Mine workshops change the suspension and hoist cylinders of haul trucks with cranes and slings, with fitters standing under the load. They need a cylinder clamping attachment for a wheel loader. It must grip an upright cylinder by its barrel, line it up with its mountings and carry it away, with the loader parked while the driver aligns it. A separate sling always backs up the grip, so it needs a place to hang.

It works outdoors in dust, mud and oil. The load must stay held if a hose bursts or the supply stops. If the loader moves while the cylinder is still pinned to its truck, the attachment must yield, not break. The cab has no spare levers.

The loader takes 60 mm pins: two low ones 730 mm apart and a central one 410 mm higher, each in a 101 mm gap. It supplies 21 MPa and 40 L/min through one circuit with half-inch ISO 16028 couplers, and 24 V at 15 A.

The maker is a heavy-equipment firm with cutting, forming, machining, welding and painting shops, and suppliers of castings, forgings, gears, mouldings and hydraulics.

| Target | Value |
|---|---|
| Volume | 30 a year |
| Payload, at full reach | 1,000 kg |
| Barrel diameter | 300 to 410 mm |
| Friction grip, oily barrel (0.2) | twice the payload, the rule for friction clamps |
| Reach, loader pins to barrel centre | at least 3,000 mm |
| Reach adjustment | at least 400 mm |
| Side adjustment | at least 250 mm |
| Tilt; swing | at least ±20°; ±12° |
| Length, drawn in | at most 3,600 mm |
| Width, centred | at most 1,700 mm |
| Mass | at most 2,400 kg |
| Works cost | at most 32,000 euros |

---

**1. What one tonne does at three metres**

The payload weighs 9.81 kN. At full reach the barrel stands about 3.15 m ahead of the tilt bearing, so it puts 9.81 × 3.15 = 31 kN m on it. I estimate 14 kN m more for the boom and jaws, 45 kN m in all. The other hard case is grip: twice the payload at friction 0.2 needs 2 × 9.81 / (2 × 0.2) = 49 kN on each jaw.

**2. Five motions, heaviest at the back**

From the loader outward come side shift, roll, swing, telescope and grip. Shift and roll sit at the back, where their weight has little leverage.

A fixed boom could give 3,000 mm of reach within the length limit. It loses because the driver would have to creep the loader to adjust the reach with a tonne hanging. A box sliding in a larger one gives 480 mm.

For roll, a toothed ring with a worm drive would also work. It loses on cost: teeth, motor and brake for 44° of movement. A plain ball ring, 824 mm outside and 650 mm inside, with one upright cylinder does the job and leaves the middle open for eight hoses.

**3. One cylinder bore throughout**

All six cylinders have an 80 mm bore, and 11 of the 13 headed pins share one 40 mm diameter, lock ring and cap; the two jaw pivots need 50 mm. The cost aim decides this: fewer seals, bores and spares.

| Axis | Needed | Available |
|---|---|---|
| Shift | about 25 kN of slide friction (estimate at 0.2) | 72 kN pull |
| Roll | about 10 kN m, swung 15° | 68 kN × 0.48 m = 33 kN m |
| Swing | 51 kN, rolled 22° | 79 kN pull |
| Telescope | 20 to 26 kN, greased pads (estimate) | 72 kN pull |

The swing cylinder works on a lever of at least 284 mm. A 63/40 cylinder would pull only 39 kN there, so it fails.

**4. Getting 49 kN from a slim jaw cylinder**

A single 80 mm piston pushes 106 kN. On a 300 mm barrel its lever is 155 mm against the liner's 578 mm, which leaves 28 kN of the 49 needed. One piston of equal force needs a 110 mm bore and a tube of about 126 mm, which leaves 5 mm a side between jaw ribs 136 mm apart.

I use a tandem cylinder instead: two pistons on one rod in a 92 mm tube. The area is 2 × 5,027 − 616 = 9,437 mm², so it pushes 198 kN at 21 MPa. Each liner then presses with 53 kN on a 300 mm barrel and 56 kN on a 410 mm one.

The cylinders' base pins stand 275 mm either side of the middle. At 260 mm the lever would be 145 mm and the grip 2.03 times the payload, which 3% of seal drag would take to 1.97. The wider stance costs each jaw 1.5° of opening; over 900 mm stays free between their tips.

Each jaw has two 20 mm plates, two 12 mm ribs and a rolled 12 mm shell with a 15 mm elastomer liner. The 40 mm cylinder pins see 198,000 / (2 × 1,257) = 79 MPa in shear. The swivel hook under the head takes the sling; it is rated 5 t against the payload's 1 t.

The jaws turn on 50 mm pins. With the payload, the worse end carries about 114 kN (estimate). Taken at the bush's middle, 45 mm from the jaw plate's middle, that bends the pin to 114,000 × 45 / 12,272 = 418 MPa, or 418 × 25 / 21 = 498 MPa when an outside push opens the grip cylinders' valves at 25 MPa. The steel yields at about 650 in the bar over 40 mm that the heads need. A 40 mm pin would reach 114,000 × 45 / 6,283 = 816 MPa, so these two are worth larger bushes and tubes and a second pin size.

**5. A boom that slides under load**

The inner box is 264 × 252 mm in 12 mm plate. At its pin window the payload alone gives about 22 MPa. Its size comes from the telescope cylinder inside, which with its ports and elbows needs 184 mm of the 228 mm clear height.

Nylon pads at the mouth and on the tail stand 388 mm apart with the boom out. The payload presses the mouth pad with 9.81 × 2,172 / 388 = 55 kN, or 2.2 MPa on 100 × 250 mm. Shims behind the pads take up welding error.

The boom swings on two 70 mm pins in bronze bushes, one above and one below. A single long pin would cross the space that the telescope needs.

**6. Rails and the loader's pins**

Two 70 mm square bars, 1,518 mm long, carry the carriage on bronze liners. They set the overall width. Bolted keepers close the carriage round them, so it can be hung on from the front. Six ears fit the loader's pins.

**7. Holding, yielding and control**

Counterbalance valves sit on every cylinder, so a burst hose drops nothing. They also relieve: roll gives way at 68 kN, and swing and telescope at 85 kN, as long as the cylinder has stroke left. A pilot check and an accumulator in the head keep the grip with the supply off.

A five-section proportional valve bank serves all motions from the one circuit, worked by a radio transmitter because the cab has no levers to spare. Opening the jaws also needs an enabling key. There are no position sensors: the driver aligns by eye.

The grip hoses follow the telescope in a drag chain of 100 mm bend radius; the 3/8 inch hose may bend to 65 mm.

**8. Making thirty a year**

- Structure: S355 plate, laser or plasma cut, and sawn section, MAG welded; hose trays and jaw covers are S235. Cast jaws would be smoother, but 60 a year don't repay patterns.
- Lugs: bored singly and welded on mandrels, with 0.2 mm of play for alignment.
- Ring seats, swing bosses and jaw pivot tubes: machined after welding, since heat moves them.
- Headed pins and swing pins: 42CrMo4, bought quenched and tempered, then turned, ground and plated.
- Bushes and slide liners: phosphor bronze. Pads: sawn nylon.
- Bought: cylinders, ring, valves, radio set, drag chain, hook, hoses and fasteners.

**9. Assembly and service**

1. Weld, machine and paint the frame, carriage, yoke, booms, head and jaws.
2. Pin the shift cylinder into the frame; hang the lined carriage on the rails, pin it to the cylinder and bolt on its keepers.
3. Bolt on the ring, then the yoke. Eight holes in the roll plate let a key reach the inner ring's screws later.
4. Fit the roll cylinder.
5. Pin the telescope cylinder in the inner boom, slide both into the outer boom and pin the cylinder's base, then fit the mouth pads.
6. Fit the boom with its swing pins and cylinder.
7. Bolt on the head; fit hook, jaws and grip cylinders.
8. Lay chain, hoses and wires; flush, grease, set valves and proof load.

Grease nipples serve the slides, pivots and cylinder eyes. The swing pins are tapped for a puller.

**10. Check against the brief**

| Target | Verdict |
|---|---|
| 30 a year | met by cut, welded and machined work without large tooling |
| 1,000 kg at full reach | to be tested by proof load; the jaw pivot pins reach 418 MPa, below their yield of about 650 |
| Barrels 300 to 410 mm | met; at 300 mm the grip cylinder has 5 mm of stroke left |
| Twice the payload, oily | not shown at 300 mm: 2.17 times before seal drag, about 2.10 after it and only 2.04 with the pins' friction too, on guessed losses; about 2.23 at 410 mm after seal drag; to be measured at 300 mm |
| Reach 3,000 mm | met, about 3,390 mm straight ahead and 3,300 mm swung 15° |
| Reach adjustment 400 mm | met, 480 mm |
| Side adjustment 250 mm | met, 300 mm |
| Tilt ±20°, swing ±12° | met, ±22° and ±15° |
| Length 3,600 mm | met, about 3,190 mm |
| Width 1,700 mm | met, 1,518 mm |
| Mass 2,400 kg | met, 2,092 kg |
| Loader pins and couplers | met: 60.5 mm eyes, 730 mm apart and 410 mm up, with 101 mm gaps; half-inch ISO 16028 |
| Oil supply | met, 21 MPa and 40 L/min: one axis takes at most 16 L/min; all five at once would want 56 and run slower |
| 24 V, 15 A | met, 200 W or 8.3 A |
| Held after a burst hose or lost supply | to be tested |
| Yields when pinned | not shown: at full reach only the jaws can give to a loader backing away, and only a slipping barrel to one lifting; the loads on boom and pins must be worked out, then tested |
| Dust, mud and oil | not shown: the ring has lip seals and the receiver is IP67, but rails and boom mouth need wipers, which aren't in the model yet |
| Works cost | not costed; quotes and shop hours must be added up against the 32,000 euros; served by the single bore, shared pins, plain ring and cut plate |

Weak spots, all still open, the first two until their tests are passed:

- **Grip margin.** On a 300 mm barrel each liner presses with 198 × 155 / 578 = 53 kN, or 2.17 times the payload between them. About 3% seal drag takes that to 2.10. Greased pins at friction 0.1, with 202 kN on each pivot, take (202 × 25 + 198 × 20) × 0.1 / (198 × 155) = 3% more, which leaves 2.04. Both losses are guesses, so the sling is mandatory and the grip must be measured on a 300 mm barrel. If it falls short, the grip cylinders need a larger bore or a longer lever.
- **Jaw pivot pins.** Their 114 kN is an estimate, and an outside push brings them to 498 MPa. The telescope's relief load of up to 85 kN isn't in that sum and must be added. The proof load must show that they stay straight.
- **Dry boom pads.** They could drag 47 to 62 kN (estimate), close to the 72 kN pull. Greasing isn't optional, and the dry drag must be measured before release.
- **Inward stop.** The stop bar meets the boom's edge on 10.5 × 20 mm, so a full pull gives 343 MPa. That is about the steel's yield, so the bar must be wider: 40 mm would halve it.
- **Thin barrels.** Full grip may crush them; the driver's crew must turn down the grip relief by the head's gauge. That also costs friction, so the buyer must name the thinnest wall and its barrel's mass before a setting can be worked out.

The grip and pin tests hold up release, since a bent pin or a slipping barrel can hurt a fitter.

design.py (build123d, millimetres) builds the pieces and their assembly, and ends with product, the parts list, where each made piece names the folder of its shop programs. Its other words: bodies: what moves as one, the first standing still; joins: how the copies of a body hold; joints: a tree, each at 0 in the pose drawn; stops: copies that meet at the end of a range; loops: pins that close a linkage; cables: drawn only; order: each copy with the way it comes from, and how far; show: about six seconds of the product at work; stands: false if it is held, hung or bolted down; mounted: what a wall, door or bench holds; part_of: the larger machine; carries: the load of its use; yearly: how many are made in a year; spec: the ratings, loads, sizes and flows of such a product; drives: what moves each axis; tools: tool points with their payload. Part 1 of 4:

FILE: design.py
"""Cylinder clamping attachment for a wheel loader: side shift, roll, swing, telescope and two jaws."""
import math
from collections import namedtuple

from build123d import *

# Each link has its own axes: x forward along the boom, y to the driver's left, z up from the roll axis.

# ---------------------------------------------------------------- axes and pose
AXIS_HEIGHT = 624  # the loader holds the roll axis this high: the hook just clears the ground
SHIFT_TRAVEL, ROLL_LIMIT, SWING_LIMIT, REACH_TRAVEL = 300, 22, 15, 480
ROLL_NOW, SWING_NOW = 3.5, 15
JAW_OPENS, JAW_SHUTS = 8.5, 24  # degrees from the pose as drawn; the liners meet a barrel of 410 at 18 and one of 300 at 23
PRESSURE, RAM_RATING = 21, 25  # MPa: the supply, and what the cylinders are bought for
PAYLOAD = 1000
GRIP_FORCE = 56000  # N on each liner, at full pressure on a barrel of 410

# ---------------------------------------------------------------- plates, pins and fits
PLATE_25, PLATE_20, PLATE_15, PLATE_12, PLATE_10, PLATE_8, PLATE_6, PLATE_4 = 25, 20, 15, 12, 10, 8, 6, 4
CLEARANCE = {6: 6.6, 8: 9, 10: 11, 12: 13.5, 16: 17.5, 20: 22}  # screw holes
PITCH = {6: 1, 8: 1.25, 10: 1.5, 12: 1.75, 16: 2, 20: 2.5}
SUNK_HEAD = {10: 22.4, 12: 26.9}  # ISO 10642
LINER_SCREW_SINK, WEAR_SINK = 4, 3  # heads lie this far under a bar's back, and under a face that wears
SHIM = 2  # behind pads and short liners, and at the pivots; each pack of 1 and 0.5 leaves is made up to suit the weldment, 0 to 4 thick, and is drawn as one leaf
WASHER = {12: (13, 24, 2.5), 16: (17, 30, 3), 20: (21, 37, 3)}  # ISO 7089
SEAT_PLAY, SPIGOT_PLAY = 0.3, 0.1  # round a boss in the cut hole that it is welded into; round the tower's pin in its bored hole
WELD_BEVEL = 9  # opens the booms' long seams to a vee, 3 short of the inside; the beads that fill them are not drawn
PIN_PLAY, BUSH_CLOSES = 0.06, 0.08  # a bush is bored over by what it closes when pressed in
BOSS_PLAY = 0.2  # in lugs and bosses that are bored singly and welded on a mandrel
SWING_PRESS, JAW_PRESS = 0.09, 0.08
BIG_PIN = 40
PIN_THREAD, PIN_THREAD_DEPTH = 12, 24
PIN_END_PLAY = 0.5  # at least: where a welded fork comes out wide, its lock ring is dressed down, by up to 3, to leave this under the cap
PIN_FLATS, LOCK_PLAY = 0.8, 0.5  # a pin's tail measures this share of its size over two flats, which a welded ring keeps from turning
PIN_FLAT_LENGTH, PIN_CENTRE = PLATE_12, 5
LEAD_IN, UNDERCUT, UNDERCUT_DEPTH = 1, 2, 0.8  # chamfer of bores and pins; the groove at a shoulder
BIG_CAP = 54  # the discs that keep the pins in, and the rings under them
BIG_GAP, SMALL_GAP, EYE_PLAY = 54, 48, 2  # between the lugs or bosses at a cylinder's eye
LUG_RADIUS, LUG_BORE, LONG_GRIP = 45, BIG_PIN + BOSS_PLAY, 210
SHORT_GRIP = BIG_GAP + 2 * PLATE_20
CLEVIS_BOSS = 60
NIPPLE_THREAD, NIPPLE_PITCH, NIPPLE_STUD = 10, 1, 6  # DIN 71412, M10 x 1
NIPPLE_WELL, PIN_WELL_DEPTH, BAR_WELL_DEPTH = 22, 12, 20  # a sunk nipple leaves this room for the grease gun
GREASE_HOLE, GREASE_WAY, GREASE_GROOVE_DEPTH = 5, 6, 1.5
PORT, PORT_PITCH, PORT_STUD, PORT_DEPTH = 18, 1.5, 12, 14  # ISO 9974, M18 x 1.5: the stud's ring seals on the flat face
HOSE_END, ELBOW_RISE, ELBOW_REACH = 75, 30, 80
BULKHEAD, BULKHEAD_PORTS = (100, 50, 25), 44
TAPE_WIDTH, TAPE_THICK = 50, 0.4

# ---------------------------------------------------------------- carriage
CARRIAGE_HALF, CARRIAGE_FOOT, CARRIAGE_CROWN = 530, 550, 567
LINER_ROOM, LINER_WIDTH, LINER_PLAY = 15, 60, 0.25  # bronze slide liners
LINER_THICK = LINER_ROOM - LINER_PLAY
RAIL, RAIL_LENGTH, RAIL_TOP = 70, 1518, 494
RAIL_FRONT = -PLATE_25 - LINER_ROOM
RAIL_X = RAIL_FRONT - RAIL / 2
BAR_THICK, BAR_SETBACK = 35, 15
BAR_Z = RAIL_TOP + LINER_ROOM + SHIM
BAR_TOP = BAR_Z + BAR_THICK
BAR_BACK = RAIL_FRONT - RAIL - LINER_ROOM - SHIM
ROW_Z, ROW_MIDDLE, ROW_PITCH, FRONT_LINER = 476, 346, 77, 360
FRONT_LINER_HOLES = [k * ROW_PITCH for k in range(-2, 3)]
ROW_BOLTS = [(side * ROW_MIDDLE + y, up * ROW_Z) for up in (1, -1) for side in (-1, 1) for y in FRONT_LINER_HOLES]
MIDDLE_LINER, MIDDLE_LINER_HOLES, MIDDLE_THREAD_DEPTH = 260, (-108, 108), 16
GREASE_GROOVE, CROSS_GROOVE = 170, 40  # along the middle liners, and across the short ones
MIDDLE_BOLTS = [(y, up * ROW_Z) for up in (1, -1) for y in MIDDLE_LINER_HOLES]
RAIL_NIPPLES = [(0, ROW_Z), (0, -ROW_Z)]
SHORT_LINER, SHORT_LINER_Y, SHORT_LINER_HOLES = 200, 420, (-60, 60)
LINER_SCREW_Y = [side * SHORT_LINER_Y + y for side in (-1, 1) for y in SHORT_LINER_HOLES]
KEEPER_WIDTH, KEEPER_LINER_Z, KEEPER_THREAD_DEPTH = 114, 464, 30
KEEPER_BOLT_Y = [side * y for side in (-1, 1) for y in (100, 300, 410, 500)]
KEEPER_BOLT_Z = BAR_Z + BAR_THICK / 2
CARRIAGE_WINDOW = [(492, 452, 18), (368, 335, 18), (425, 250, 18), (500, 250, 18)]
HOSE_WINDOW, HOSE_WINDOW_AT = (330, 230, 70), (80, -85)
END_FRONT, END_NOTCH = 35, 497
LIFT_LUG_Y, LIFT_EYE, LIFT_HOLE, LIFT_RADIUS, LIFT_LUG_FOOT, LIFT_LUG_BACK = 307, (-15, 605), 40, 50, 395, -118
TOWER_TOP, TOWER_THICK, TOWER_EDGE, TOWER_KNEE, TOWER_FOOT, TOWER_GUSSET = 780, 50, 695, 610, 495, (130, 28)
TOWER_RIB = (110, 500)  # the tower's side stands this far forward where the rail notches its back
TOWER_PIN_AT, TOWER_PIN, TOWER_BOSS, TOWER_SPIGOT = (622, 706), 60, 90, 70
TOWER_CAP, TOWER_CAP_THICK, TOWER_BOLT_CIRCLE, TOWER_THREAD_DEPTH = 96, 12, 38, 24
TOWER_BOLT_ANGLES = (60, 180, 300)
ROLL_PLANE = 172  # the roll cylinder stands this far in front of the carriage
RECEIVER, RECEIVER_AT, RECEIVER_SCREWS = (85, 115, 78), (-58, 175), 136
CASE_WALL, LID_DEPTH, BOARD, BOARD_X, STOP_THREAD, RECEIVER_THREAD_DEPTH = 4, 6, 1.6, (-10, 4), 22, 15
HARNESS, CLIP_WALL, CLIP_WIDTH, CLIP_REACH, CLIP_RISE, CLIP_THREAD_DEPTH = 10, 2, 14, 14, 7.2, 14
HARNESS_CLIPS = [(230, 430, 0), (345, 325, 50)]  # on the carriage's front: y, z, and the harness's angle from plumb
BANK_Y, BANK_HEIGHT, BANK_DEPTH, BANK_FOOT, BANK_TOP = 360, 70, 105, -275, 65  # it stands on end, with its ports to the right
BANK_PORT_X, BANK_INLET_Z, BANK_FIRST_Z, BANK_PITCH, BANK_COIL = (-50, -105), -245, -190, 50, (36, 62)
BANK_BOLTS = [(BANK_Y + y, z) for y in (22, 54) for z in (-230, 50)]
BANK_PORTS = [(x, z) for z in (*(BANK_FIRST_Z + k * BANK_PITCH for k in range(5)), BANK_INLET_Z) for x in BANK_PORT_X]

# ---------------------------------------------------------------- back frame
BEAM, BEAM_WALL, FRAME_FRONT, FRAME_HALF = 140, 8, -45, 720
BEAM_TOP = RAIL_TOP - RAIL
BEAM_UNDER, FRAME_BACK = BEAM_TOP - BEAM, FRAME_FRONT - BEAM
BRACE, BRACE_WALL, BRACE_Z = (50, 100), 6, -75
FRAME_GUSSET, FRAME_GUSSET_X = (75, 65), -100
SHIFT_X = FRAME_FRONT - SHORT_GRIP / 2
SHIFT_BASE_Y, SHIFT_ROD_Y, SHIFT_Z = -642, 88, 100
# Pin-on ears for a five-tonne Z-bar loader's 60 pins: a pair low down for each lift arm, and a pair high in the middle for the tilt link
ARM_Y, EAR_GAP, EAR_PIN_X, EAR_PIN_Z, EAR_PIN, EAR_PLAY = 365, 101, -237, 205, 60, 0.5
EAR_RADIUS, EAR_TOE, EAR_BOSS, FLAG_REACH, FLAG_BOSS, FLAG_THREAD = 60, 50, 90, 85, 44, 16
BRACE_LENGTH = FRAME_HALF - ARM_Y - EAR_GAP / 2  # to the outer ear, which leaves the valve bank open from behind
COUPLER_AT = (-144, 210)  # the block hangs under the upper beam
PLUG_AT, PLUG_SCREWS = (180, 354), 44

# ---------------------------------------------------------------- slewing ring and yoke
RING_OUTSIDE, RING_RACE, RING_BORE, RING_WIDTH = 824, 744, 650, 50
RING_SEAT, RING_PLAY = 2, 0.4  # the pilot that is milled for each ring
OUTER_CIRCLE, INNER_CIRCLE, RING_COUNTERBORE = 790, 692, 17
OUTER_ANGLES = [a for a in range(5, 360, 10) if a % 90 != 45 and a not in (215, 325)]  # none under the yoke's sides and arms
INNER_ANGLES = [7.5 + 15 * k for k in range(24)]
RING_NIPPLE_ANGLES = (20, 200)
KEY_HOLE, KEY_ANGLES = 26, [22.5 + 45 * k for k in range(8)]  # as the yoke rolls, each hole in its plate lets a key reach three of the inner ring's screws
ROLL_BACK = 60
RING_STEP_X = ROLL_BACK + RING_SEAT - RING_WIDTH
ROLL_FRONT = ROLL_BACK + PLATE_25
ROLL_DISC, ROLL_SHOULDER, ROLL_SHOULDER_RADIUS, ROLL_HOLE = 860, 462, 240, 380
SWING_X, YOKE_HALF, YOKE_FRONT, YOKE_WAIST, YOKE_MOUTH, DECK_Z = 444, 288, 245, 118, 215, 365
DECK_TOP, DECK_NOSE = DECK_Z + PLATE_20, 88
WEB_ANGLE, WEB_OFFSET, WEB_ROOT, WEB_NOSE, WEB_DEPTHS = 51, 24, 336.5, 50, (133, 83)
SWING_PIN, SWING_BOSS, SWING_BUSH, SWING_BUSH_LENGTH = 70, 105, 80, 95
BOOM_BOSS_TOP, BUSH_FLANGE, THRUST_PLAY = 265, 4.5, 0.5
YOKE_BOSS_Z, YOKE_BOSS_TOP, CROSS_BOLT_Z, CROSS_HOLE = BOOM_BOSS_TOP + BUSH_FLANGE + THRUST_PLAY + SHIM, 421, 403, 12.5
SWING_PIN_LENGTH = 250
PULLER_HOLES, SWING_HOLE = (-20, 20), 82  # two M12 threads draw each pin; through the boom's plates the bosses are bored and the bushes driven out
OUTRIGGER, OUTRIGGER_WALL, OUTRIGGER_Z, OUTRIGGER_END = (120, 180), 8, -285, 672
WING = OUTRIGGER_END + PLATE_15  # the roll plate runs on behind the outrigger
CLEVIS_WIDTH, CLEVIS_REACH = 175, 490
CLEVIS_TOE, CLEVIS_RUN_OUT, CLEVIS_THROAT = (8, 410), 60, 46  # the plates run out toward the ring's bolts; the rib stands this far behind the pin
CLEVIS_BEND = 35  # S355 of this thickness wants more than 25
SWING_BASE = (200, -580)
ROLL_BASE, ROLL_ARM_TOP = (560, -345), -205
ARM_TIE = 68  # its width

# ---------------------------------------------------------------- outer boom, from the swing axis
SLIDER_HALF_WIDTH, SLIDER_HALF_HEIGHT, PAD_THICK, PAD_PLAY = 132, 126, 13, 0.5
PAD_ROOM = PAD_THICK + SHIM + PAD_PLAY
BORE_HALF_WIDTH, BORE_HALF_HEIGHT = SLIDER_HALF_WIDTH + PAD_ROOM, SLIDER_HALF_HEIGHT + PAD_ROOM
BOOM_HALF_WIDTH, BOOM_HALF_HEIGHT = BORE_HALF_WIDTH + PLATE_12, BORE_HALF_HEIGHT + PLATE_12
CHORD_TAIL, SIDE_TAIL, MOUTH, DOUBLER_START = -185, -170, 1000, 606
DOUBLER_TOP = BOOM_HALF_HEIGHT + PLATE_15
END_WALL_X, END_WALL_SLOT, END_WALL_SLOT_Z, SWING_ARM = -144, (160, 56), 92, 300
SWING_LUG_FOOT = 270
REACH_BASE_X, REACH_Z = -55, -55
SIDE_WINDOW, SIDE_WINDOW_X = (160, 120, 22), -20
COLLAR = [(850, 180, 6), (850, 110, 25), (912, 35, 30), (912, -42, 30), (808, -150, 15), (815, -192, 10), (955, -192, 15), (992, -155, 15), (992, 158, 15), (950, 180, 30)]
PAD_BOLT_X, PAD_BOLT_SPREAD, MOUTH_PAD, PAD_PEG_HOLE = 948, 75, (100, 250), 16.5
PAD_INSERT, PAD_INSERT_PLAY = 40, 0.4
PAD_GROOVE, MOUTH_GROOVE_X = 200, -33  # runs across a pad, and is fed at its left end
PUCK_X, PUCK_BOSS, PUCK_SPIGOT, PUCK_PROUD, PUCK_BEVEL = 828, 70, 56, 29, 5
PLUG, PLUG_PITCH, PLUG_LENGTH, PLUG_THREAD_DEPTH = 36, 2, 16, 24  # adjusts a side puck
PUCK_BORE, PUCK_PLAY, PUCK_LENGTH = 32, 0.2, 36
GUSSET_HEIGHT, GUSSET_LENGTHS = 88, {"front": 270, "rear": 126, "side": 98}
BOOM_NIPPLE_Z, BOOM_NIPPLE_ANGLE = 211, -35
CHAIN_WIDTH, CHAIN_HEIGHT, CHAIN_PITCH, CHAIN_BEND, CHAIN_BEND_X = 92, 40, 45, 100, 545
CHAIN_INSIDE, CHAIN_PIVOT = (30, 75), 9
CHAIN_ANCHOR, CHAIN_FLOOR, CHAIN_SCREWS, CHAIN_HOSE_Y = 55, 4, (18, 42), 22
TRAY_WIDTH, TRAY_HEIGHT, TRAY_BEND, TRAY_FOOT = 108, 52, 4, 80
REAR_TRAY_X, REAR_TRAY, TRAY_FOOT_X, TRAY_POST_X, TRAY_FOOT_WALL = 546, 395, 562, 905, 4
BRIDGE_X, BRIDGE_TOP, BRIDGE_SPAN, BRIDGE_WIDTH, STRAP_BEND = 846, 400, 140, 50, 8
SHELF_X, SHELF = 722, (182, 110)
SIDE_BULKHEAD_X, SIDE_BULKHEAD_Z, CLAMP_Z = 880, 122, 80
CLAMP_X, CLAMP, CLAMP_HOLES, CLAMP_RISE = (130, 430), (30, 53, 35), 29, 19.5  # twin hose clamps on the left side

# ---------------------------------------------------------------- inner boom, from its tail
SLIDER_IN, SLIDER_LENGTH, REACH_ROD_X = 15, 1295, 650
PIN_WINDOW = (130, 104, 16)
ROD_LUG = (-55, 125)  # behind and before the pin; the closed cylinder's gland stops 10 short of it
TAIL_PAD, TAIL_PAD_X = (120, 250), 65
TAIL_PAD_SCREWS = [(x, y) for x in (-30, 30) for y in (-65, 65)]
STOP_X, STOP_HEIGHT = MOUTH - SLIDER_IN, 26
FLANGE, FLANGE_CORNER = 404, 70
FLANGE_BOLTS = [(s * a, t * b) for a, b in ((72, 174), (174, 72)) for t in (1, -1) for s in (-1, 1)]
DOWEL, DOWEL_PRESS, DOWEL_PLAY, DOWEL_LENGTH, DOWELS = 16, 0.03, 0.1, 36, [(-162, 162), (162, -162)]

# ---------------------------------------------------------------- head, from the front of its oval plate
OVAL_HALF_WIDTH, OVAL_HALF_HEIGHT, OVAL_CROWN, OVAL_CORNER = 355, 210, 1100, 70
CHEEK_TOP, CHEEK = 138, [(0, 333), (118, 333, 60), (385, 148, 70)]
CHEEK_INSIDE = CHEEK_TOP - PLATE_25
JAW_PIVOT, JAW_BASE = (305, 105), (90, 275)
PIVOT_SIZE, PIVOT_CAP = 50, 64  # the jaws' pivot pins; their caps and lock rings
PIVOT_TUBE, JAW_BUSH, JAW_BUSH_LENGTH = 80, 60, 60
HEAD_BOSS, HEAD_BOSS_COLLAR, HEAD_BOSS_TOP = 60, 70, 153
BOSS_NECK, GRIP_PIN_HEAD = 60, 50  # at both ends of a grip cylinder
HEAD_RIB_FOOT = 28  # the rib behind each boss stops this far from the cylinder's middle
HEAD_HOSE_X, HEAD_HOSE_SLOT = 236, (96, 48)
STAND_X, STAND_WIDTH, STAND_SPAN, STAND_GUSSET = 104, 56, 120, (62, 78)
FRONT_TRAY_X, FRONT_TRAY, TRAY_TONGUE = -280, 352, 62
CHAIN_END_X = 78
HOOK_X, HOOK_DROP, HOOK_LUG, HOOK_LUG_RADIUS, SHACKLE_PIN = 150, 57, 150, 36, 25
SHACKLE_BAR, SHACKLE_GAP, SHACKLE_BOW, SHACKLE_DROP = 22, 36, 40, 66  # 6.5 t bow shackle
DIVIDER, DIVIDER_BACK, DIVIDER_THREAD_DEPTH = (80, 152, 138), 180, 24  # stands on the lower cheek
DIVIDER_BOLTS = [(205, 45), (205, -45), (240, 0)]
DIVIDER_OUTLETS = [(-60, 7), (-60, -53), (60, -77), (60, -17)]  # each jaw is fed from the far side, so that its hoses turn wide
ACCUMULATOR_Z, GRIP_GAUGE_AT = -66, (195, 56)

# ---------------------------------------------------------------- jaw, from its pivot; y points outward
JAW_INSIDE = CHEEK_TOP + BUSH_FLANGE + THRUST_PLAY + SHIM
JAW_HALF = JAW_INSIDE + PLATE_20
JAW_NOSE, JAW_EYE = 85, (363, 293)
JAW_BOSS, JAW_BOSS_COLLAR, JAW_BOSS_TOP = 64, 75, 186
GRIP_CENTRE, GRIP_RADIUS, JAW_LINER_THICK, SHELL_HEIGHT = (612, 40), 250, 15, 476
SHELL_RADIUS = GRIP_RADIUS + JAW_LINER_THICK
SHELL_BACK = SHELL_RADIUS + PLATE_12
SHELL_MIDDLE, SHELL_ARC, JAW_SCREW_SINK = 116.5, 109, 3
JAW_SCREWS = [(angle, z) for angle in (-49, -20, 20, 49) for z in (-214, -42, 42, 214)]
COVER_START, COVER_Y, COVER_KNEE, COVER_ANGLE, COVER_BEND, COVER_LIP = 362, 375, 608, 44, 20, 94
COVER_WINDOW, COVER_WINDOW_END = 136, 560
RIB_BACK = (175, 150)
JAW_WEB_START, JAW_WEB_LENGTH, JAW_WEB_ANGLE = (150, -16), 206, 26.5

# ---------------------------------------------------------------- cylinders, all double acting
# closed: pin to pin; length: base pin to the gland's face; valve: where its counterbalance valves sit; bolted: they are a block of their own;
# nipple: the side of the eyes' nipples, 0 if the pins bring the grease; relief: MPa at which those valves open the cap end and the rod end; flow: L/min of its spool;
# tandem: a second piston, behind a wall across the barrel, pushes on the same rod
Ram = namedtuple("Ram", "bore tube rod closed stroke length pin eye rod_pin rod_eye width valve bolted nipple relief flow tandem", defaults=[False])
BIG_EYE, SMALL_EYE = BIG_GAP - 2 * EYE_PLAY, SMALL_GAP - 2 * EYE_PLAY
SHIFT_CLOSED, REACH_CLOSED = SHIFT_ROD_Y - SHIFT_BASE_Y - SHIFT_TRAVEL / 2, SLIDER_IN + REACH_ROD_X - REACH_BASE_X
SHIFT_RAM = Ram(80, 95, 45, SHIFT_CLOSED, SHIFT_TRAVEL, 505, BIG_PIN, 76, BIG_PIN, 76, BIG_EYE, 400, False, 1, (25, 25), 10)
ROLL_RAM = Ram(80, 95, 45, 814, 446, 716, BIG_PIN, 76, TOWER_PIN, 94, BIG_EYE, 560, True, -1, (13.5, 19.8), 10)
SWING_RAM = Ram(80, 95, 40, 502, 160, 390, BIG_PIN, 76, BIG_PIN, 76, BIG_EYE, 198, True, -1, (17, 22.5), 10)
REACH_RAM = Ram(80, 95, 45, REACH_CLOSED, REACH_TRAVEL, 655, BIG_PIN, 76, BIG_PIN, 76, BIG_EYE, 190, False, 0, (17, 24.5), 16)
JAW_RAM = Ram(80, 92, 40, 556, 115, 470, BIG_PIN, 70, BIG_PIN, 70, SMALL_EYE, 120, False, 1, (25, 10), 10, tandem=True)
RAM_NECK, RAM_BASE, PISTON, GLAND_LIP, GLAND_GUIDE, RAM_PLAY = 18, 16, 40, 14, 48, 0.1
PISTON_SHOULDER, PISTON_FLOOR = 6, 12  # the rod steps down to its pistons' seat; a rear piston bears on the end of that tail
RAM_WALL, WALL_SEAL, WALL_RECESS, TAIL_PORT = 24, (3, 10, 5), 8, 5  # between two stages; its seal's groove begins so far in, and is so wide and deep
ROD_THREAD, ROD_PITCH = {45: 33, 40: 27}, 2  # by the rod's size: it is screwed one diameter into its eye
ROD_SEAL_SQUEEZE, PISTON_SEAL_SQUEEZE, OIL_WAY = 0.9, 1.2, 7
RAM_PORT = 6  # oil enters this far from each end of the piston's run, and the gland leaves as much again free
WORK_HOSE, FEED_HOSE, JAW_HOSE, SLEEVED_HOSE = 17, 20, 13, 24  # SAE 100R19 (28 MPa) of 3/8, 1/2 and 1/4 inch, which bend to 65, 90 and 50; 3/8 in a textile sleeve
MANIFOLD, MANIFOLD_PORTS = (110, 45, 70), ((-15, 21), (35, -21))  # the ports are staggered, for the spanner
VALVE_SEAT_PORTS = 10
VALVE, VALVE_PAD, VALVE_PORTS, VALVE_SCREWS = (156, 45, 70), 8, 118, [(x, z) for x in (-22, 22) for z in (-22, 22)]


# ================================================================ helpers
def polar(radius, angle, centre=(0, 0)):
    return centre[0] + radius * math.cos(math.radians(angle)), centre[1] + radius * math.sin(math.radians(angle))


def touch(point, centre, radius, side):
    """Where a line from the point touches the circle; side 1 lies anticlockwise from the point."""
    away = math.degrees(math.atan2(point[1] - centre[1], point[0] - centre[0]))
    return polar(radius, away + side * math.degrees(math.acos(radius / math.dist(point, centre))), centre)


def outline(*corners):
    """A plate's outline through corners (x, y) or (x, y, radius)."""
    points = [c[:2] for c in corners]
    turning = sum(a[0] * b[1] - b[0] * a[1] for a, b in zip(points, points[1:] + points[:1]))
    with BuildSketch() as shape:
        Polygon(*(points if turning > 0 else points[::-1]), align=None)
        for x, y, *radius in corners:
            if radius:
                fillet(shape.vertices().sort_by_distance((x, y, 0))[0], radius[0])
    return shape.sketch


def nosed(corners, centre, radius):
    """An outline whose corners run anticlockwise and close round a nose about the centre."""
    with BuildSketch() as shape:
        add(outline(*corners, touch(corners[-1][:2], centre, radius, 1), touch(corners[0][:2], centre, radius, -1)))
        with Locations(centre):
            Circle(radius)
    return shape.sketch


def plate(shape, thickness, holes=()):
    """A cut plate on z = 0, with through holes (x, y, diameter)."""
    with BuildPart() as part:
        extrude(shape, amount=thickness)
        for x, y, diameter in holes:
            with Locations((x, y)):
                Hole(diameter / 2)
    return part.part


def eyed(shape, thickness, bore=LUG_BORE, holes=()):
    """A plate with a bored pin hole at the origin, chamfered on both faces."""
    with BuildPart() as part:
        add(plate(shape, thickness, holes))
        Hole(bore / 2)
        chamfer(part.edges(Select.LAST).filter_by(GeomType.CIRCLE), LEAD_IN)
    return part.part


def rectangle(x0, x1, y0, y1):
    return outline((x0, y0), (x1, y0), (x1, y1), (x0, y1))


def box_tube(width, height, wall, length):
    """A length of hollow section along z, from z = 0."""
    with BuildPart() as part:
        with BuildSketch():
            RectangleRounded(width, height, 2 * wall)
            RectangleRounded(width - 2 * wall, height - 2 * wall, wall, mode=Mode.SUBTRACT)
        extrude(amount=length)
    return part.part


def turned(*profile):
    """A piece of revolution about z from its profile of (radius, z)."""
    with BuildPart() as part:
        with BuildSketch(Plane.XZ):
            add(outline(*profile))
        revolve(axis=Axis.Z)
    return part.part


def sleeve(outside, bore, length):
    """A turned tube on z = 0, chamfered at all four edges."""
    with BuildPart() as part:
        with BuildSketch():
            Circle(outside / 2)
            Circle(bore / 2, mode=Mode.SUBTRACT)
        extrude(amount=length)
        chamfer(part.edges().filter_by(GeomType.CIRCLE), LEAD_IN)
    return part.part


def undercut(diameter):
    """The room of the groove under a shoulder at z = 0, which lets the shoulder seat."""
    floor, corner = diameter / 2 - UNDERCUT_DEPTH, 0.48 * UNDERCUT
    return turned((floor, -UNDERCUT, corner), (diameter / 2 + 1, -UNDERCUT), (diameter / 2 + 1, 0), (floor, 0, corner))


def grease_groove(length, thickness, at=(0, 0), angle=0, fed=0):
    """The room of a groove in a sliding face, and of the hole that feeds it from behind, so far from its middle."""
    with BuildPart() as part:
        with BuildSketch(Plane.XY.offset(thickness)):
            with Locations(at):
                SlotCenterToCenter(length, GREASE_WAY, rotation=angle)
        extrude(amount=-GREASE_GROOVE_DEPTH)
        with Locations(polar(fed, angle, at)):
            Cylinder(GREASE_HOLE / 2, thickness, align=LOW)
    return part.part


def bevelled(blank, half):
    """A boom's top or bottom plate, with the long edges of its inner face prepared for the seams."""
    box = blank.bounding_box()
    with BuildPart() as part:
        add(blank)
        with BuildSketch(Plane.YZ.offset(box.min.X)):
            for side in (1, -1):
                add(outline((side * (half - WELD_BEVEL), 0), (side * half, 0), (side * half, WELD_BEVEL)))
        extrude(amount=box.size.X, mode=Mode.SUBTRACT)
    return part.part


def channel(width, height, thickness, bend):
    """The section of a bent U: its floor on y = 0, its legs up."""
    half = width / 2
    return outline((-half, height), (-half, 0, bend + thickness), (half, 0, bend + thickness), (half, height), (half - thickness, height),
                   (half - thickness, thickness, bend), (thickness - half, thickness, bend), (thickness - half, height))


def aimed(point, direction, across=None):
    """The place at a point whose z runs along the direction."""
    return Location(Plane(point, x_dir=across, z_dir=direction))


def upright(x):
    """For a plate that faces forward: drawn in (y, z), with its back at x."""
    return aimed((x, 0, 0), (1, 0, 0), (0, 1, 0))


def sideways(y, thickness=0):
    """For a plate that faces sideways: drawn in (x, z), with its middle at y."""
    return aimed((0, y + thickness / 2, 0), (0, -1, 0), (1, 0, 0))


LOW = (Align.CENTER, Align.CENTER, Align.MIN)
HIGH = (Align.CENTER, Align.CENTER, Align.MAX)


# ================================================================ back frame
def make_rail():
    with BuildPart() as part:
        with BuildSketch():
            Rectangle(RAIL, RAIL)
        extrude(amount=RAIL_LENGTH)
    return part.part


def make_upper_beam():
    with BuildPart() as part:
        add(box_tube(BEAM, BEAM, BEAM_WALL, 2 * FRAME_HALF))
        with Locations(*[aimed(at, (-1, 0, 0)) for at in plug_holes()]):
            Hole(6 / 2, BEAM_WALL + 1)  # M6 for the supply plug
    return part.part


def plug_holes():
    return [(-BEAM / 2, PLUG_AT[1] - BEAM_UNDER - BEAM / 2, FRAME_HALF - PLUG_AT[0] + side * PLUG_SCREWS / 2) for side in (1, -1)]


def make_lower_beam():
    return box_tube(BEAM, BEAM, BEAM_WALL, 2 * FRAME_HALF)


def make_frame_brace():
    return box_tube(*BRACE, BRACE_WALL, BRACE_LENGTH)


def make_frame_gusset():
    return gusset(*FRAME_GUSSET, toe=10)


def make_frame_side():
    back, front = FRAME_BACK - 8, FRAME_FRONT + 3
    vents = [(FRAME_FRONT - BEAM / 2, up * (BEAM_TOP - BEAM / 2), 20) for up in (1, -1)]
    return plate(outline((back, -BEAM_TOP, 20), (front, -BEAM_TOP), (front, BEAM_TOP), (back, BEAM_TOP, 20)), PLATE_20, vents)


def make_shift_hanger():
    """Hangs from the upper beam in the frame's right corner; the origin is the shift cylinder's base pin."""
    edge, top = -FRAME_HALF - SHIFT_BASE_Y, BEAM_UNDER - SHIFT_Z
    return eyed(outline((edge, -55), (42, -55, 25), (42, 60, 30), (150, top), (edge, top)), PLATE_20)


def make_carrier_ear():
    """Stands on both beams, with its eye low down."""
    front, top, foot = FRAME_BACK - EAR_PIN_X, EAR_PIN_Z + BEAM_TOP - 12, EAR_PIN_Z - BEAM_TOP + 12
    return eyed(nosed([(front - EAR_TOE, foot, 25), (front, foot), (front, top), (front - EAR_TOE, top, 25)], (0, 0), EAR_RADIUS), PLATE_25, EAR_PIN + EAR_PLAY)


def make_ear_boss():
    """Widens an ear's bearing."""
    flank = math.degrees(math.asin((EAR_BOSS - FLAG_BOSS) / 2 / FLAG_REACH))
    with BuildSketch() as shape:
        Circle(EAR_BOSS / 2)
        with Locations((0, FLAG_REACH)):
            Circle(FLAG_BOSS / 2)
        add(outline(polar(EAR_BOSS / 2, flank), polar(FLAG_BOSS / 2, flank, (0, FLAG_REACH)), polar(FLAG_BOSS / 2, 180 - flank, (0, FLAG_REACH)), polar(EAR_BOSS / 2, 180 - flank)))
    return eyed(shape.sketch, PLATE_20, EAR_PIN + EAR_PLAY, [(0, FLAG_REACH, FLAG_THREAD)])


def make_bulkhead_block():
    """Two M18 x 1.5 ports right through, for a hose at each end."""
    length, width, thick = BULKHEAD
    return plate(rectangle(-length / 2, length / 2, -width / 2, width / 2), thick, [(side * BULKHEAD_PORTS / 2, 0, PORT) for side in (1, -1)])


# ================================================================ carriage
CLIP_SCREWS = [polar(CLIP_REACH, 180 + angle, (y, z)) for y, z, angle in HARNESS_CLIPS]


def make_carriage_plate():
    with BuildPart() as part:
        with BuildSketch():
            add(rectangle(-CARRIAGE_HALF, CARRIAGE_HALF, -CARRIAGE_FOOT, BAR_Z))
            for side in (1, -1):
                for up in (1, -1):
                    add(outline(*[(side * y, up * z, r) for y, z, r in CARRIAGE_WINDOW]), mode=Mode.SUBTRACT)
            with Locations(HOSE_WINDOW_AT):
                RectangleRounded(*HOSE_WINDOW, mode=Mode.SUBTRACT)
        extrude(amount=PLATE_25)
        with BuildSketch(Plane.XY.offset(PLATE_25)):  # pilot for the inner ring
            Circle(RING_RACE / 2)
            Circle((RING_BORE - RING_PLAY) / 2, mode=Mode.SUBTRACT)
        extrude(amount=-RING_SEAT, mode=Mode.SUBTRACT)
        with Locations(*ROW_BOLTS):
            Hole(CLEARANCE[12] / 2)
        with Locations(*[polar(INNER_CIRCLE / 2, a) for a in INNER_ANGLES]):
            Hole(16 / 2)
        with Locations(*BANK_BOLTS):
            Hole(10 / 2)
        with Locations(*RAIL_NIPPLES):
            Hole(NIPPLE_THREAD / 2)
        with Locations(*[aimed((y, z, 0), (0, 0, -1)) for y, z in MIDDLE_BOLTS]):
            add(tapped(10, MIDDLE_THREAD_DEPTH), mode=Mode.SUBTRACT)
        with Locations(*[(y, z, PLATE_25) for y, z in CLIP_SCREWS]):
            add(tapped(6, CLIP_THREAD_DEPTH), mode=Mode.SUBTRACT)
    return part.part


def hook_bar(front):
    """The bar that reaches back over a rail: x from its back face, y across, z from its inner face."""
    with BuildPart() as part:
        extrude(rectangle(0, front - BAR_BACK, -CARRIAGE_HALF, CARRIAGE_HALF), amount=BAR_THICK)
        with Locations(*[(RAIL_X - BAR_BACK, y, BAR_THICK) for y in LINER_SCREW_Y]):
            CounterSinkHole(CLEARANCE[12] / 2, SUNK_HEAD[12] / 2 + LINER_SCREW_SINK, counter_sink_angle=90)
        with Locations(*[aimed((0, y, BAR_THICK / 2), (-1, 0, 0)) for y in KEEPER_BOLT_Y]):
            add(tapped(16, KEEPER_THREAD_DEPTH), mode=Mode.SUBTRACT)
        with Locations(*[(RAIL_X - BAR_BACK, side * SHORT_LINER_Y, BAR_THICK) for side in (1, -1)]):
            CounterBoreHole(NIPPLE_THREAD / 2, NIPPLE_WELL / 2, BAR_WELL_DEPTH)
    return part.part


def tapped(size, depth, pitch=None):
    """The room of a blind tapped hole below z = 0; the drill goes three pitches deeper."""
    pitch = pitch or PITCH[size]
    core, floor = (size - pitch) / 2, depth + 3 * pitch
    return turned((0, 0), (size / 2, 0), (size / 2, -depth), (core, -depth), (core, -floor), (0, -floor - 0.6 * core))


RECEIVER_HOLES = [(RECEIVER_AT[0] - BAR_BACK, RECEIVER_AT[1] + side * RECEIVER_SCREWS / 2, BAR_THICK) for side in (1, -1)]


def make_top_bar():
    with BuildPart() as part:
        add(hook_bar(-BAR_SETBACK))
        with Locations(*RECEIVER_HOLES):
            add(tapped(6, RECEIVER_THREAD_DEPTH), mode=Mode.SUBTRACT)
    return part.part


def make_bottom_bar():
    return hook_bar(-PLATE_25)


def end_corners():
    """What both end plates share: the back edge that clears the rails, and the foot."""
    return [(BAR_BACK, END_NOTCH), (-PLATE_25, END_NOTCH), (-PLATE_25, -END_NOTCH), (BAR_BACK, -END_NOTCH), (BAR_BACK, -CARRIAGE_FOOT, 8),
            (-60, -CARRIAGE_CROWN, 40), (0, -CARRIAGE_CROWN, 20), (END_FRONT, -BAR_Z, 40)]


def make_end_plate():
    return plate(outline(*end_corners(), (END_FRONT, BAR_Z, 40), (0, CARRIAGE_CROWN, 20), (-60, CARRIAGE_CROWN + 12, 40), (BAR_BACK, CARRIAGE_CROWN, 8)), PLATE_20)


def make_tower_side():
    return plate(outline(*end_corners(), (*TOWER_RIB, 100), (END_FRONT, TOWER_KNEE + 20, 60), (END_FRONT, TOWER_TOP, 8),
                         (-40, TOWER_TOP, 15), (BAR_BACK, CARRIAGE_CROWN, 30)), PLATE_20)


def make_tower_gusset():
    foot, tip = TOWER_GUSSET
    height = TOWER_TOP - BAR_TOP - 5
    return plate(outline((0, 0), (0, height), (-tip, height, 15), (-foot, 0)), PLATE_20)


def make_tower_plate():
    """The origin is the roll cylinder's upper pin."""
    y, z = TOWER_PIN_AT
    inner, edge, top = CARRIAGE_HALF + PLATE_20 - y, TOWER_EDGE - y, TOWER_TOP - z
    shape = outline((inner, TOWER_FOOT - z), (inner + 20, TOWER_FOOT - z), (edge, TOWER_KNEE - z, 60), (edge, top, 50), (inner, top))
    return plate(shape, TOWER_THICK, [(0, 0, TOWER_SPIGOT + SPIGOT_PLAY)])


TOWER_SHOULDER = ROLL_PLANE - BIG_GAP / 2 - END_FRONT
TOWER_PIN_END = TOWER_SHOULDER + BIG_GAP


def make_tower_pin():
    """Welded into the tower; the roll cylinder's rod eye hangs on its end."""
    with BuildPart() as part:
        Cylinder(TOWER_SPIGOT / 2, TOWER_THICK, align=HIGH)
        Cylinder(TOWER_BOSS / 2, TOWER_SHOULDER, align=LOW)
        Cylinder((TOWER_PIN - PIN_PLAY) / 2, TOWER_PIN_END, align=LOW)
        rims = part.edges().filter_by(GeomType.CIRCLE).group_by(Axis.Z)
        chamfer(rims[0] + rims[-1], LEAD_IN)
        add(undercut(TOWER_SPIGOT), mode=Mode.SUBTRACT)
        with Locations(*[(*polar(TOWER_BOLT_CIRCLE / 2, a), TOWER_PIN_END) for a in TOWER_BOLT_ANGLES]):
            add(tapped(12, TOWER_THREAD_DEPTH), mode=Mode.SUBTRACT)
    return part.part


def make_tower_cap():
    with BuildPart() as part:
        Cylinder(TOWER_CAP / 2, TOWER_CAP_THICK, align=LOW)
        chamfer(part.edges().filter_by(GeomType.CIRCLE), LEAD_IN)
        with Locations(*[polar(TOWER_BOLT_CIRCLE / 2, a) for a in TOWER_BOLT_ANGLES]):
            Hole(CLEARANCE[12] / 2)
    return part.part


def make_lifting_lug():
    """Saddles the carriage's top edge; the origin is its eye."""
    corners = [(LIFT_LUG_BACK, BAR_TOP), (-BAR_SETBACK, BAR_TOP), (-BAR_SETBACK, BAR_Z), (0, BAR_Z), (0, LIFT_LUG_FOOT), (14, LIFT_LUG_FOOT), (END_FRONT, 450, 60)]
    corners = [(x - LIFT_EYE[0], z - LIFT_EYE[1], *r) for x, z, *r in corners]
    return plate(nosed(corners, (0, 0), LIFT_RADIUS), PLATE_20, [(0, 0, LIFT_HOLE)])


def lug(reach, half_foot):
    """A lug whose eye is the origin and whose foot lies at x = reach."""
    return eyed(nosed([(reach, -half_foot), (reach, half_foot)], (0, 0), LUG_RADIUS), PLATE_20)


def make_shift_lug():
    return lug(-PLATE_25 - SHIFT_X, 52)


KEEPER_NIPPLES = [(side * SHORT_LINER_Y, KEEPER_LINER_Z - BAR_TOP, PLATE_25) for side in (1, -1)]


def make_keeper():
    """Bolts to a hook bar's back and closes round the rail. Drawn in (y, z from its outer edge), with its back on top"""
    with BuildPart() as part:
        extrude(rectangle(-CARRIAGE_HALF, CARRIAGE_HALF, -KEEPER_WIDTH, 0), amount=PLATE_25)
        with Locations(*[(y, KEEPER_BOLT_Z - BAR_TOP) for y in KEEPER_BOLT_Y]):
            Hole(CLEARANCE[16] / 2)
        with Locations(*KEEPER_NIPPLES):
            Hole(NIPPLE_THREAD / 2)
        with Locations(*[(y, KEEPER_LINER_Z - BAR_TOP, PLATE_25) for y in LINER_SCREW_Y]):
            CounterSinkHole(CLEARANCE[12] / 2, SUNK_HEAD[12] / 2 + LINER_SCREW_SINK, counter_sink_angle=90)
    return part.part


def slide_liner(length, holes):
    return plate(rectangle(-length / 2, length / 2, -LINER_WIDTH / 2, LINER_WIDTH / 2), LINER_THICK, [(x, 0, 12) for x in holes])


def make_front_liner():
    return slide_liner(FRONT_LINER, FRONT_LINER_HOLES)


def make_middle_liner():
    """Takes the nipple's grease across to the rail and spreads it within reach of the other liners"""
    with BuildPart() as part:
        add(slide_liner(MIDDLE_LINER, []))
        add(grease_groove(GREASE_GROOVE, LINER_THICK), mode=Mode.SUBTRACT)
        with Locations(*[(x, 0, LINER_THICK) for x in MIDDLE_LINER_HOLES]):
            CounterSinkHole(CLEARANCE[10] / 2, SUNK_HEAD[10] / 2 + WEAR_SINK, counter_sink_angle=90)
    return part.part


def make_short_liner():
    """Has a nipple of its own, through its bar or keeper"""
    with BuildPart() as part:
        add(slide_liner(SHORT_LINER, SHORT_LINER_HOLES))
        add(grease_groove(CROSS_GROOVE, LINER_THICK, angle=90), mode=Mode.SUBTRACT)
    return part.part


def shim(length, width, holes):
    return plate(rectangle(-length / 2, length / 2, -width / 2, width / 2), SHIM, holes)


def make_liner_shim():
    return shim(SHORT_LINER, LINER_WIDTH, [(0, 0, NIPPLE_THREAD), *[(x, 0, CLEARANCE[12]) for x in SHORT_LINER_HOLES]])

# ================================================================ yoke
def make_roll_plate():
    with BuildPart() as part:
        with BuildSketch():
            Circle(ROLL_DISC / 2)
            add(outline((-WING, -DECK_TOP), (ROLL_SHOULDER, -DECK_TOP, ROLL_SHOULDER_RADIUS), (ROLL_SHOULDER, DECK_TOP, ROLL_SHOULDER_RADIUS),
                        (-ROLL_SHOULDER, DECK_TOP, ROLL_SHOULDER_RADIUS), (-ROLL_SHOULDER, LONG_GRIP / 2, 30), (-WING, LONG_GRIP / 2, CLEVIS_BEND + PLATE_15)))
            Circle(ROLL_HOLE / 2, mode=Mode.SUBTRACT)  # the hoses' way
        extrude(amount=PLATE_25)
        with BuildSketch():  # pilot for the outer ring
            Circle((RING_OUTSIDE + RING_PLAY) / 2)
            Circle(RING_RACE / 2, mode=Mode.SUBTRACT)
        extrude(amount=RING_SEAT, mode=Mode.SUBTRACT)
        with Locations(*[polar(OUTER_CIRCLE / 2, a) for a in OUTER_ANGLES]):
            Hole(CLEARANCE[16] / 2)
        with Locations(*[polar(INNER_CIRCLE / 2, a) for a in KEY_ANGLES]):
            Hole(KEY_HOLE / 2)
    return part.part


def make_yoke_side():
    """A C that stands on the roll plate; the swing cylinder passes through its mouth."""
    front, waist = YOKE_FRONT - ROLL_FRONT, YOKE_WAIST - ROLL_FRONT
    return plate(outline((0, -DECK_Z), (front, -DECK_Z), (front, -YOKE_MOUTH), (waist, -YOKE_MOUTH + 15, 60), (waist, YOKE_MOUTH - 15, 60),
                         (front, YOKE_MOUTH), (front, DECK_Z), (0, DECK_Z)), PLATE_20)


def make_yoke_back():
    half = YOKE_HALF - PLATE_20
    return plate(rectangle(-half, half, -WEB_DEPTHS[0], 0), PLATE_20)


def make_yoke_deck():
    """The origin is the swing axis."""
    back, front, half = YOKE_FRONT - PLATE_20 - SWING_X, YOKE_FRONT + 17 - SWING_X, YOKE_HALF + 4
    return plate(nosed([(front, half, 20), (back, half), (back, -half), (front, -half, 20)], (0, 0), DECK_NOSE), PLATE_20, [(0, 0, SWING_BOSS + SEAT_PLAY)])


def make_yoke_web():
    return plate(outline((WEB_NOSE, 0), (WEB_NOSE, -WEB_DEPTHS[1]), (WEB_ROOT, -WEB_DEPTHS[0]), (WEB_ROOT, 0)), PLATE_15)


def make_yoke_floor():
    """Closes a bracket to a box between its webs and round its boss. The origin is the swing axis"""
    back, inside = YOKE_FRONT - SWING_X, polar(WEB_OFFSET - PLATE_15 / 2, 90 - WEB_ANGLE)
    nose = polar(WEB_NOSE - 20, 180 - WEB_ANGLE, inside)
    half = inside[1] + (inside[0] - back) * math.tan(math.radians(WEB_ANGLE))
    with BuildPart() as part:
        extrude(outline((back, -half), (nose[0], -nose[1]), nose, (back, half)), amount=PLATE_15)
        Hole((SWING_BOSS + SEAT_PLAY) / 2)
    return part.part


def make_yoke_boss():
    with BuildPart() as part:
        add(sleeve(SWING_BOSS, SWING_PIN, YOKE_BOSS_TOP - YOKE_BOSS_Z))
        with Locations(aimed((0, 0, CROSS_BOLT_Z - YOKE_BOSS_Z), (0, 1, 0))):
            Cylinder(CROSS_HOLE / 2, 2 * SWING_BOSS, mode=Mode.SUBTRACT)
    return part.part


def make_swing_pin():
    """Hangs from z = 0; the cross bolt keeps it in and stops it turning."""
    with BuildPart() as part:
        Cylinder((SWING_PIN - PIN_PLAY) / 2, SWING_PIN_LENGTH, align=HIGH)
        chamfer(part.edges().filter_by(GeomType.CIRCLE), 2 * LEAD_IN)
        with Locations(aimed((0, 0, CROSS_BOLT_Z - YOKE_BOSS_TOP), (0, 1, 0))):
            Cylinder(CROSS_HOLE / 2, 2 * SWING_PIN, mode=Mode.SUBTRACT)
        with Locations(*[(x, 0) for x in PULLER_HOLES]):
            add(tapped(PIN_THREAD, PIN_THREAD_DEPTH), mode=Mode.SUBTRACT)
    return part.part


def thrust_shim(pin, flange):
    """Takes up what the welded fork is wider than the bushes' flanges"""
    with BuildSketch() as shape:
        Circle(flange / 2)
    return plate(shape.sketch, SHIM, [(0, 0, pin + SEAT_PLAY)])


def make_swing_shim():
    return thrust_shim(SWING_PIN, SWING_BOSS - 1)


def make_outrigger():
    return box_tube(*OUTRIGGER, OUTRIGGER_WALL, OUTRIGGER_END - YOKE_HALF)


def clevis_outline(outer, corner):
    """Half of the swing cylinder's clevis, about its pin: from y = outer to the run-out along the roll plate."""
    x, y = SWING_BASE
    back, front, inner, toe = ROLL_FRONT - x, ROLL_FRONT + CLEVIS_WIDTH - x, -CLEVIS_REACH - y, -CLEVIS_TOE[1] - y
    return outline((back, outer), (front, outer), (front, inner, corner), (back + CLEVIS_RUN_OUT, inner, CLEVIS_RUN_OUT), (back + CLEVIS_TOE[0], toe), (back, toe))


def make_outrigger_end():
    """Closes the outrigger and bends over into the upper half of the swing cylinder's clevis. The origin is on its pin's axis."""
    x, y = SWING_BASE
    inside, foot = -OUTRIGGER_END - y, -DECK_TOP - LONG_GRIP / 2 + PLATE_15
    with BuildPart() as part:
        with BuildSketch(Plane.YZ.offset(ROLL_FRONT - x)):
            add(outline((0, 0), (inside, 0, CLEVIS_BEND), (inside, foot), (inside - PLATE_15, foot), (inside - PLATE_15, PLATE_15, CLEVIS_BEND + PLATE_15), (0, PLATE_15)))
        extrude(amount=CLEVIS_WIDTH)
        extrude(clevis_outline(0, PLATE_10), amount=PLATE_15)
        Hole((CLEVIS_BOSS + SEAT_PLAY) / 2)
    return part.part


def make_clevis_plate():
    return plate(clevis_outline(-OUTRIGGER_END - SWING_BASE[1], 30), PLATE_15, [(0, 0, CLEVIS_BOSS + SEAT_PLAY)])


def make_clevis_rib():
    """Stands behind the pin and ties both bosses to the outrigger's end."""
    wall, boss, half, gap = -OUTRIGGER_END - SWING_BASE[1], -CLEVIS_BOSS / 2, LONG_GRIP / 2 - PLATE_15, BIG_GAP / 2 + 5
    return plate(outline((wall, -half), (boss, -half), (boss, -gap), (-CLEVIS_THROAT, -gap, 10), (-CLEVIS_THROAT, gap, 10),
                         (boss, gap), (boss, half), (wall, half, CLEVIS_BEND)), PLATE_20)


def make_clevis_boss():
    return sleeve(CLEVIS_BOSS, LUG_BORE, (LONG_GRIP - BIG_GAP) / 2)


def make_roll_arm():
    """The origin is the roll cylinder's base pin"""
    y, z = ROLL_BASE
    return eyed(nosed([(-105, LUG_RADIUS, 80), (YOKE_HALF - y, ROLL_ARM_TOP - z), (YOKE_HALF - y, -DECK_Z - z), (-150, -LUG_RADIUS, 80)], (0, 0), LUG_RADIUS), PLATE_20)


def make_arm_tie():
    """Backs the yoke's side behind the roll arms, from the roll plate to the yoke's back"""
    return plate(rectangle(ROLL_FRONT, YOKE_FRONT - PLATE_20, 0, ARM_TIE), PLATE_20)


# ================================================================ outer boom
PAD_BOLTS = [(PAD_BOLT_X, side * PAD_BOLT_SPREAD) for side in (1, -1)]
# Over the groove of the mouth pad, and of the tail pad with the boom out
PAD_NIPPLES = [(x, PAD_GROOVE / 2) for x in (PAD_BOLT_X + MOUTH_GROOVE_X, SLIDER_IN + REACH_TRAVEL + TAIL_PAD_X)]


def boom_chord_blank():
    half = BOOM_HALF_WIDTH
    shape = outline((CHORD_TAIL, -half, 10), (MOUTH, -half), (MOUTH, half), (CHORD_TAIL, half, 10))
    return plate(shape, PLATE_12, [(0, 0, SWING_HOLE), *[(x, y, CLEARANCE[16]) for x, y in PAD_BOLTS], *[(x, y, NIPPLE_THREAD) for x, y in PAD_NIPPLES]])


def make_boom_chord():
    """Top and bottom plate."""
    return bevelled(boom_chord_blank(), BOOM_HALF_WIDTH)


def make_boom_side():
    with BuildPart() as part:
        with BuildSketch():
            add(rectangle(SIDE_TAIL, MOUTH, -BORE_HALF_HEIGHT, BORE_HALF_HEIGHT))
            with Locations((SIDE_WINDOW_X, REACH_Z)):
                RectangleRounded(*SIDE_WINDOW, mode=Mode.SUBTRACT)
        extrude(amount=PLATE_12)
        with Locations((PUCK_X, 0)):
            Hole((PUCK_SPIGOT + SEAT_PLAY) / 2)
        with Locations(*PAD_BOLTS):
            Hole(CLEARANCE[16] / 2)
    return part.part


def make_boom_doubler():
    half = BOOM_HALF_WIDTH
    shape = outline((DOUBLER_START, -half, 15), (MOUTH - 8, -half), (MOUTH - 8, half), (DOUBLER_START, half, 15))
    return plate(shape, PLATE_15, [(*PAD_NIPPLES[0], NIPPLE_WELL), *[(x, y, 16) for x, y in PAD_BOLTS]])


def make_collar():
    return plate(outline(*COLLAR), PLATE_15, [(x, z, 16) for x, z in PAD_BOLTS])


def make_end_wall():
    with BuildPart() as part:
        with BuildSketch():
            Rectangle(2 * BORE_HALF_WIDTH, 2 * BORE_HALF_HEIGHT)
            with Locations((0, END_WALL_SLOT_Z)):
                SlotOverall(*END_WALL_SLOT, mode=Mode.SUBTRACT)
        extrude(amount=PLATE_20)
    return part.part


def make_swing_lug():
    return lug(SWING_ARM + END_WALL_X, SWING_LUG_FOOT / 2)


def make_reach_lug():
    """Stands in the corner of end wall and bottom plate; the origin is the telescope cylinder's base pin."""
    back, floor = END_WALL_X + PLATE_20 - REACH_BASE_X, -BORE_HALF_HEIGHT - REACH_Z
    return eyed(nosed([(back, 75), (back, floor), (LUG_RADIUS, floor)], (0, 0), LUG_RADIUS), PLATE_20)


BOOM_NIPPLE = aimed((*polar(SWING_BOSS / 2, BOOM_NIPPLE_ANGLE), BOOM_NIPPLE_Z - BOOM_HALF_HEIGHT), (*polar(1, BOOM_NIPPLE_ANGLE), 0))


def make_boom_boss():
    with BuildPart() as part:
        add(sleeve(SWING_BOSS, SWING_BUSH, BOOM_BOSS_TOP - BOOM_HALF_HEIGHT))
        with Locations(BOOM_NIPPLE):
            Hole(NIPPLE_THREAD / 2, 20)
    return part.part


SWING_BEARING = (SWING_PIN, SWING_BUSH, SWING_BOSS - 1, SWING_BUSH_LENGTH, SWING_PRESS)
JAW_BEARING = (PIVOT_SIZE, JAW_BUSH, PIVOT_TUBE - 1, JAW_BUSH_LENGTH, JAW_PRESS)
GREASE_WAY_PLACE = aimed((SWING_BUSH / 2, 0, BOOM_NIPPLE_Z - BOOM_BOSS_TOP), (1, 0, 0))


def flanged_bush(bore, seat, flange, length, press):
    """The flange stands on z = 0 and takes the thrust."""
    r, s = (bore + BUSH_CLOSES) / 2, (seat + press) / 2
    return turned((r + LEAD_IN, -length), (s - LEAD_IN, -length), (s, LEAD_IN - length), (s, 0), (flange / 2, 0), (flange / 2, BUSH_FLANGE), (r + LEAD_IN, BUSH_FLANGE),
                  (r, BUSH_FLANGE - LEAD_IN), (r, LEAD_IN - length))


def make_swing_bush():
    with BuildPart() as part:
        add(flanged_bush(*SWING_BEARING))
        with Locations(GREASE_WAY_PLACE * Pos(0, 0, 1)):
            Hole(GREASE_WAY / 2, 10)
    return part.part


def gusset(length, height=GUSSET_HEIGHT, thickness=PLATE_12, toe=16):
    return plate(outline((0, 0), (length, 0), (length, toe), (toe, height), (0, height)), thickness)


def make_front_gusset():
    return gusset(GUSSET_LENGTHS["front"])


def make_rear_gusset():
    return gusset(GUSSET_LENGTHS["rear"])


def make_side_gusset():
    return gusset(GUSSET_LENGTHS["side"])


def make_puck_boss():
    """Guides the puck; its mouth is tapped M36 x 2."""
    with BuildPart() as part:
        Cylinder(PUCK_BOSS / 2, PUCK_PROUD, align=LOW)
        chamfer(part.edges().filter_by(GeomType.CIRCLE).sort_by(Axis.Z)[-1], PUCK_BEVEL)
        Cylinder(PUCK_SPIGOT / 2, PLATE_12, align=HIGH)
        chamfer(part.edges().filter_by(GeomType.CIRCLE).sort_by(Axis.Z)[0], LEAD_IN)
        add(undercut(PUCK_SPIGOT), mode=Mode.SUBTRACT)
        Hole(PUCK_BORE / 2)
        with Locations((0, 0, PUCK_PROUD)):
            Hole((PLUG - PLUG_PITCH) / 2, PLUG_THREAD_DEPTH + 2 * PLUG_PITCH)
            Hole(PLUG / 2, PLUG_THREAD_DEPTH)
    return part.part


def make_puck():
    with BuildPart() as part:
        Cylinder((PUCK_BORE - PUCK_PLAY) / 2, PUCK_LENGTH, align=LOW)
        chamfer(part.edges().filter_by(GeomType.CIRCLE), LEAD_IN)
    return part.part


def make_mouth_pad():
    """Its sliding face lies on z = 0; two steel inserts in its back take the tips of the bolts."""
    with BuildPart() as part:
        Box(*MOUTH_PAD, PAD_THICK, align=LOW)
        with Locations(*[(0, y, PAD_THICK) for _, y in PAD_BOLTS]):
            Hole(PAD_INSERT / 2, PLATE_8)
        with Locations(aimed((0, 0, PAD_THICK), (0, 0, -1), (1, 0, 0))):
            add(grease_groove(PAD_GROOVE, PAD_THICK, (MOUTH_GROOVE_X, 0), 90, -PAD_GROOVE / 2), mode=Mode.SUBTRACT)
    return part.part


def make_pad_insert():
    with BuildPart() as part:
        Cylinder((PAD_INSERT - PAD_INSERT_PLAY) / 2, PLATE_8, align=LOW)
        Hole(PAD_PEG_HOLE / 2)
    return part.part


def make_mouth_shim():
    return shim(*MOUTH_PAD, [(MOUTH_GROOVE_X, PAD_GROOVE / 2, NIPPLE_THREAD), *[(0, y, CLEARANCE[16]) for _, y in PAD_BOLTS]])


def make_rear_tray():
    with BuildPart() as part:
        with BuildSketch(Plane.YZ):
            add(channel(TRAY_WIDTH, TRAY_HEIGHT, PLATE_4, TRAY_BEND))
        extrude(amount=REAR_TRAY)
    return part.part


def make_tray_foot():
    return box_tube(TRAY_FOOT, TRAY_FOOT, TRAY_FOOT_WALL, CHAIN_WIDTH)


TRAY_LEVEL = BOOM_HALF_HEIGHT + TRAY_FOOT
CHAIN_Z = TRAY_LEVEL + PLATE_4 + CHAIN_HEIGHT / 2


def make_tray_post():
    return plate(rectangle(-CHAIN_WIDTH / 2, CHAIN_WIDTH / 2, 0, TRAY_LEVEL - DOUBLER_TOP), PLATE_10)


def strap(span, height, width, holes=()):
    """A flat bar bent to a U, with its floor on z = 0; it is fitted legs down."""
    with BuildPart() as part:
        with BuildSketch(Plane.YZ):
            add(channel(span, height, PLATE_6, STRAP_BEND))
        extrude(amount=width / 2, both=True)
        for x in holes:
            with Locations((x, 0)):
                Hole(6 / 2)
    return part.part


def make_bridge():
    return strap(BRIDGE_SPAN, BRIDGE_TOP - DOUBLER_TOP, BRIDGE_WIDTH)
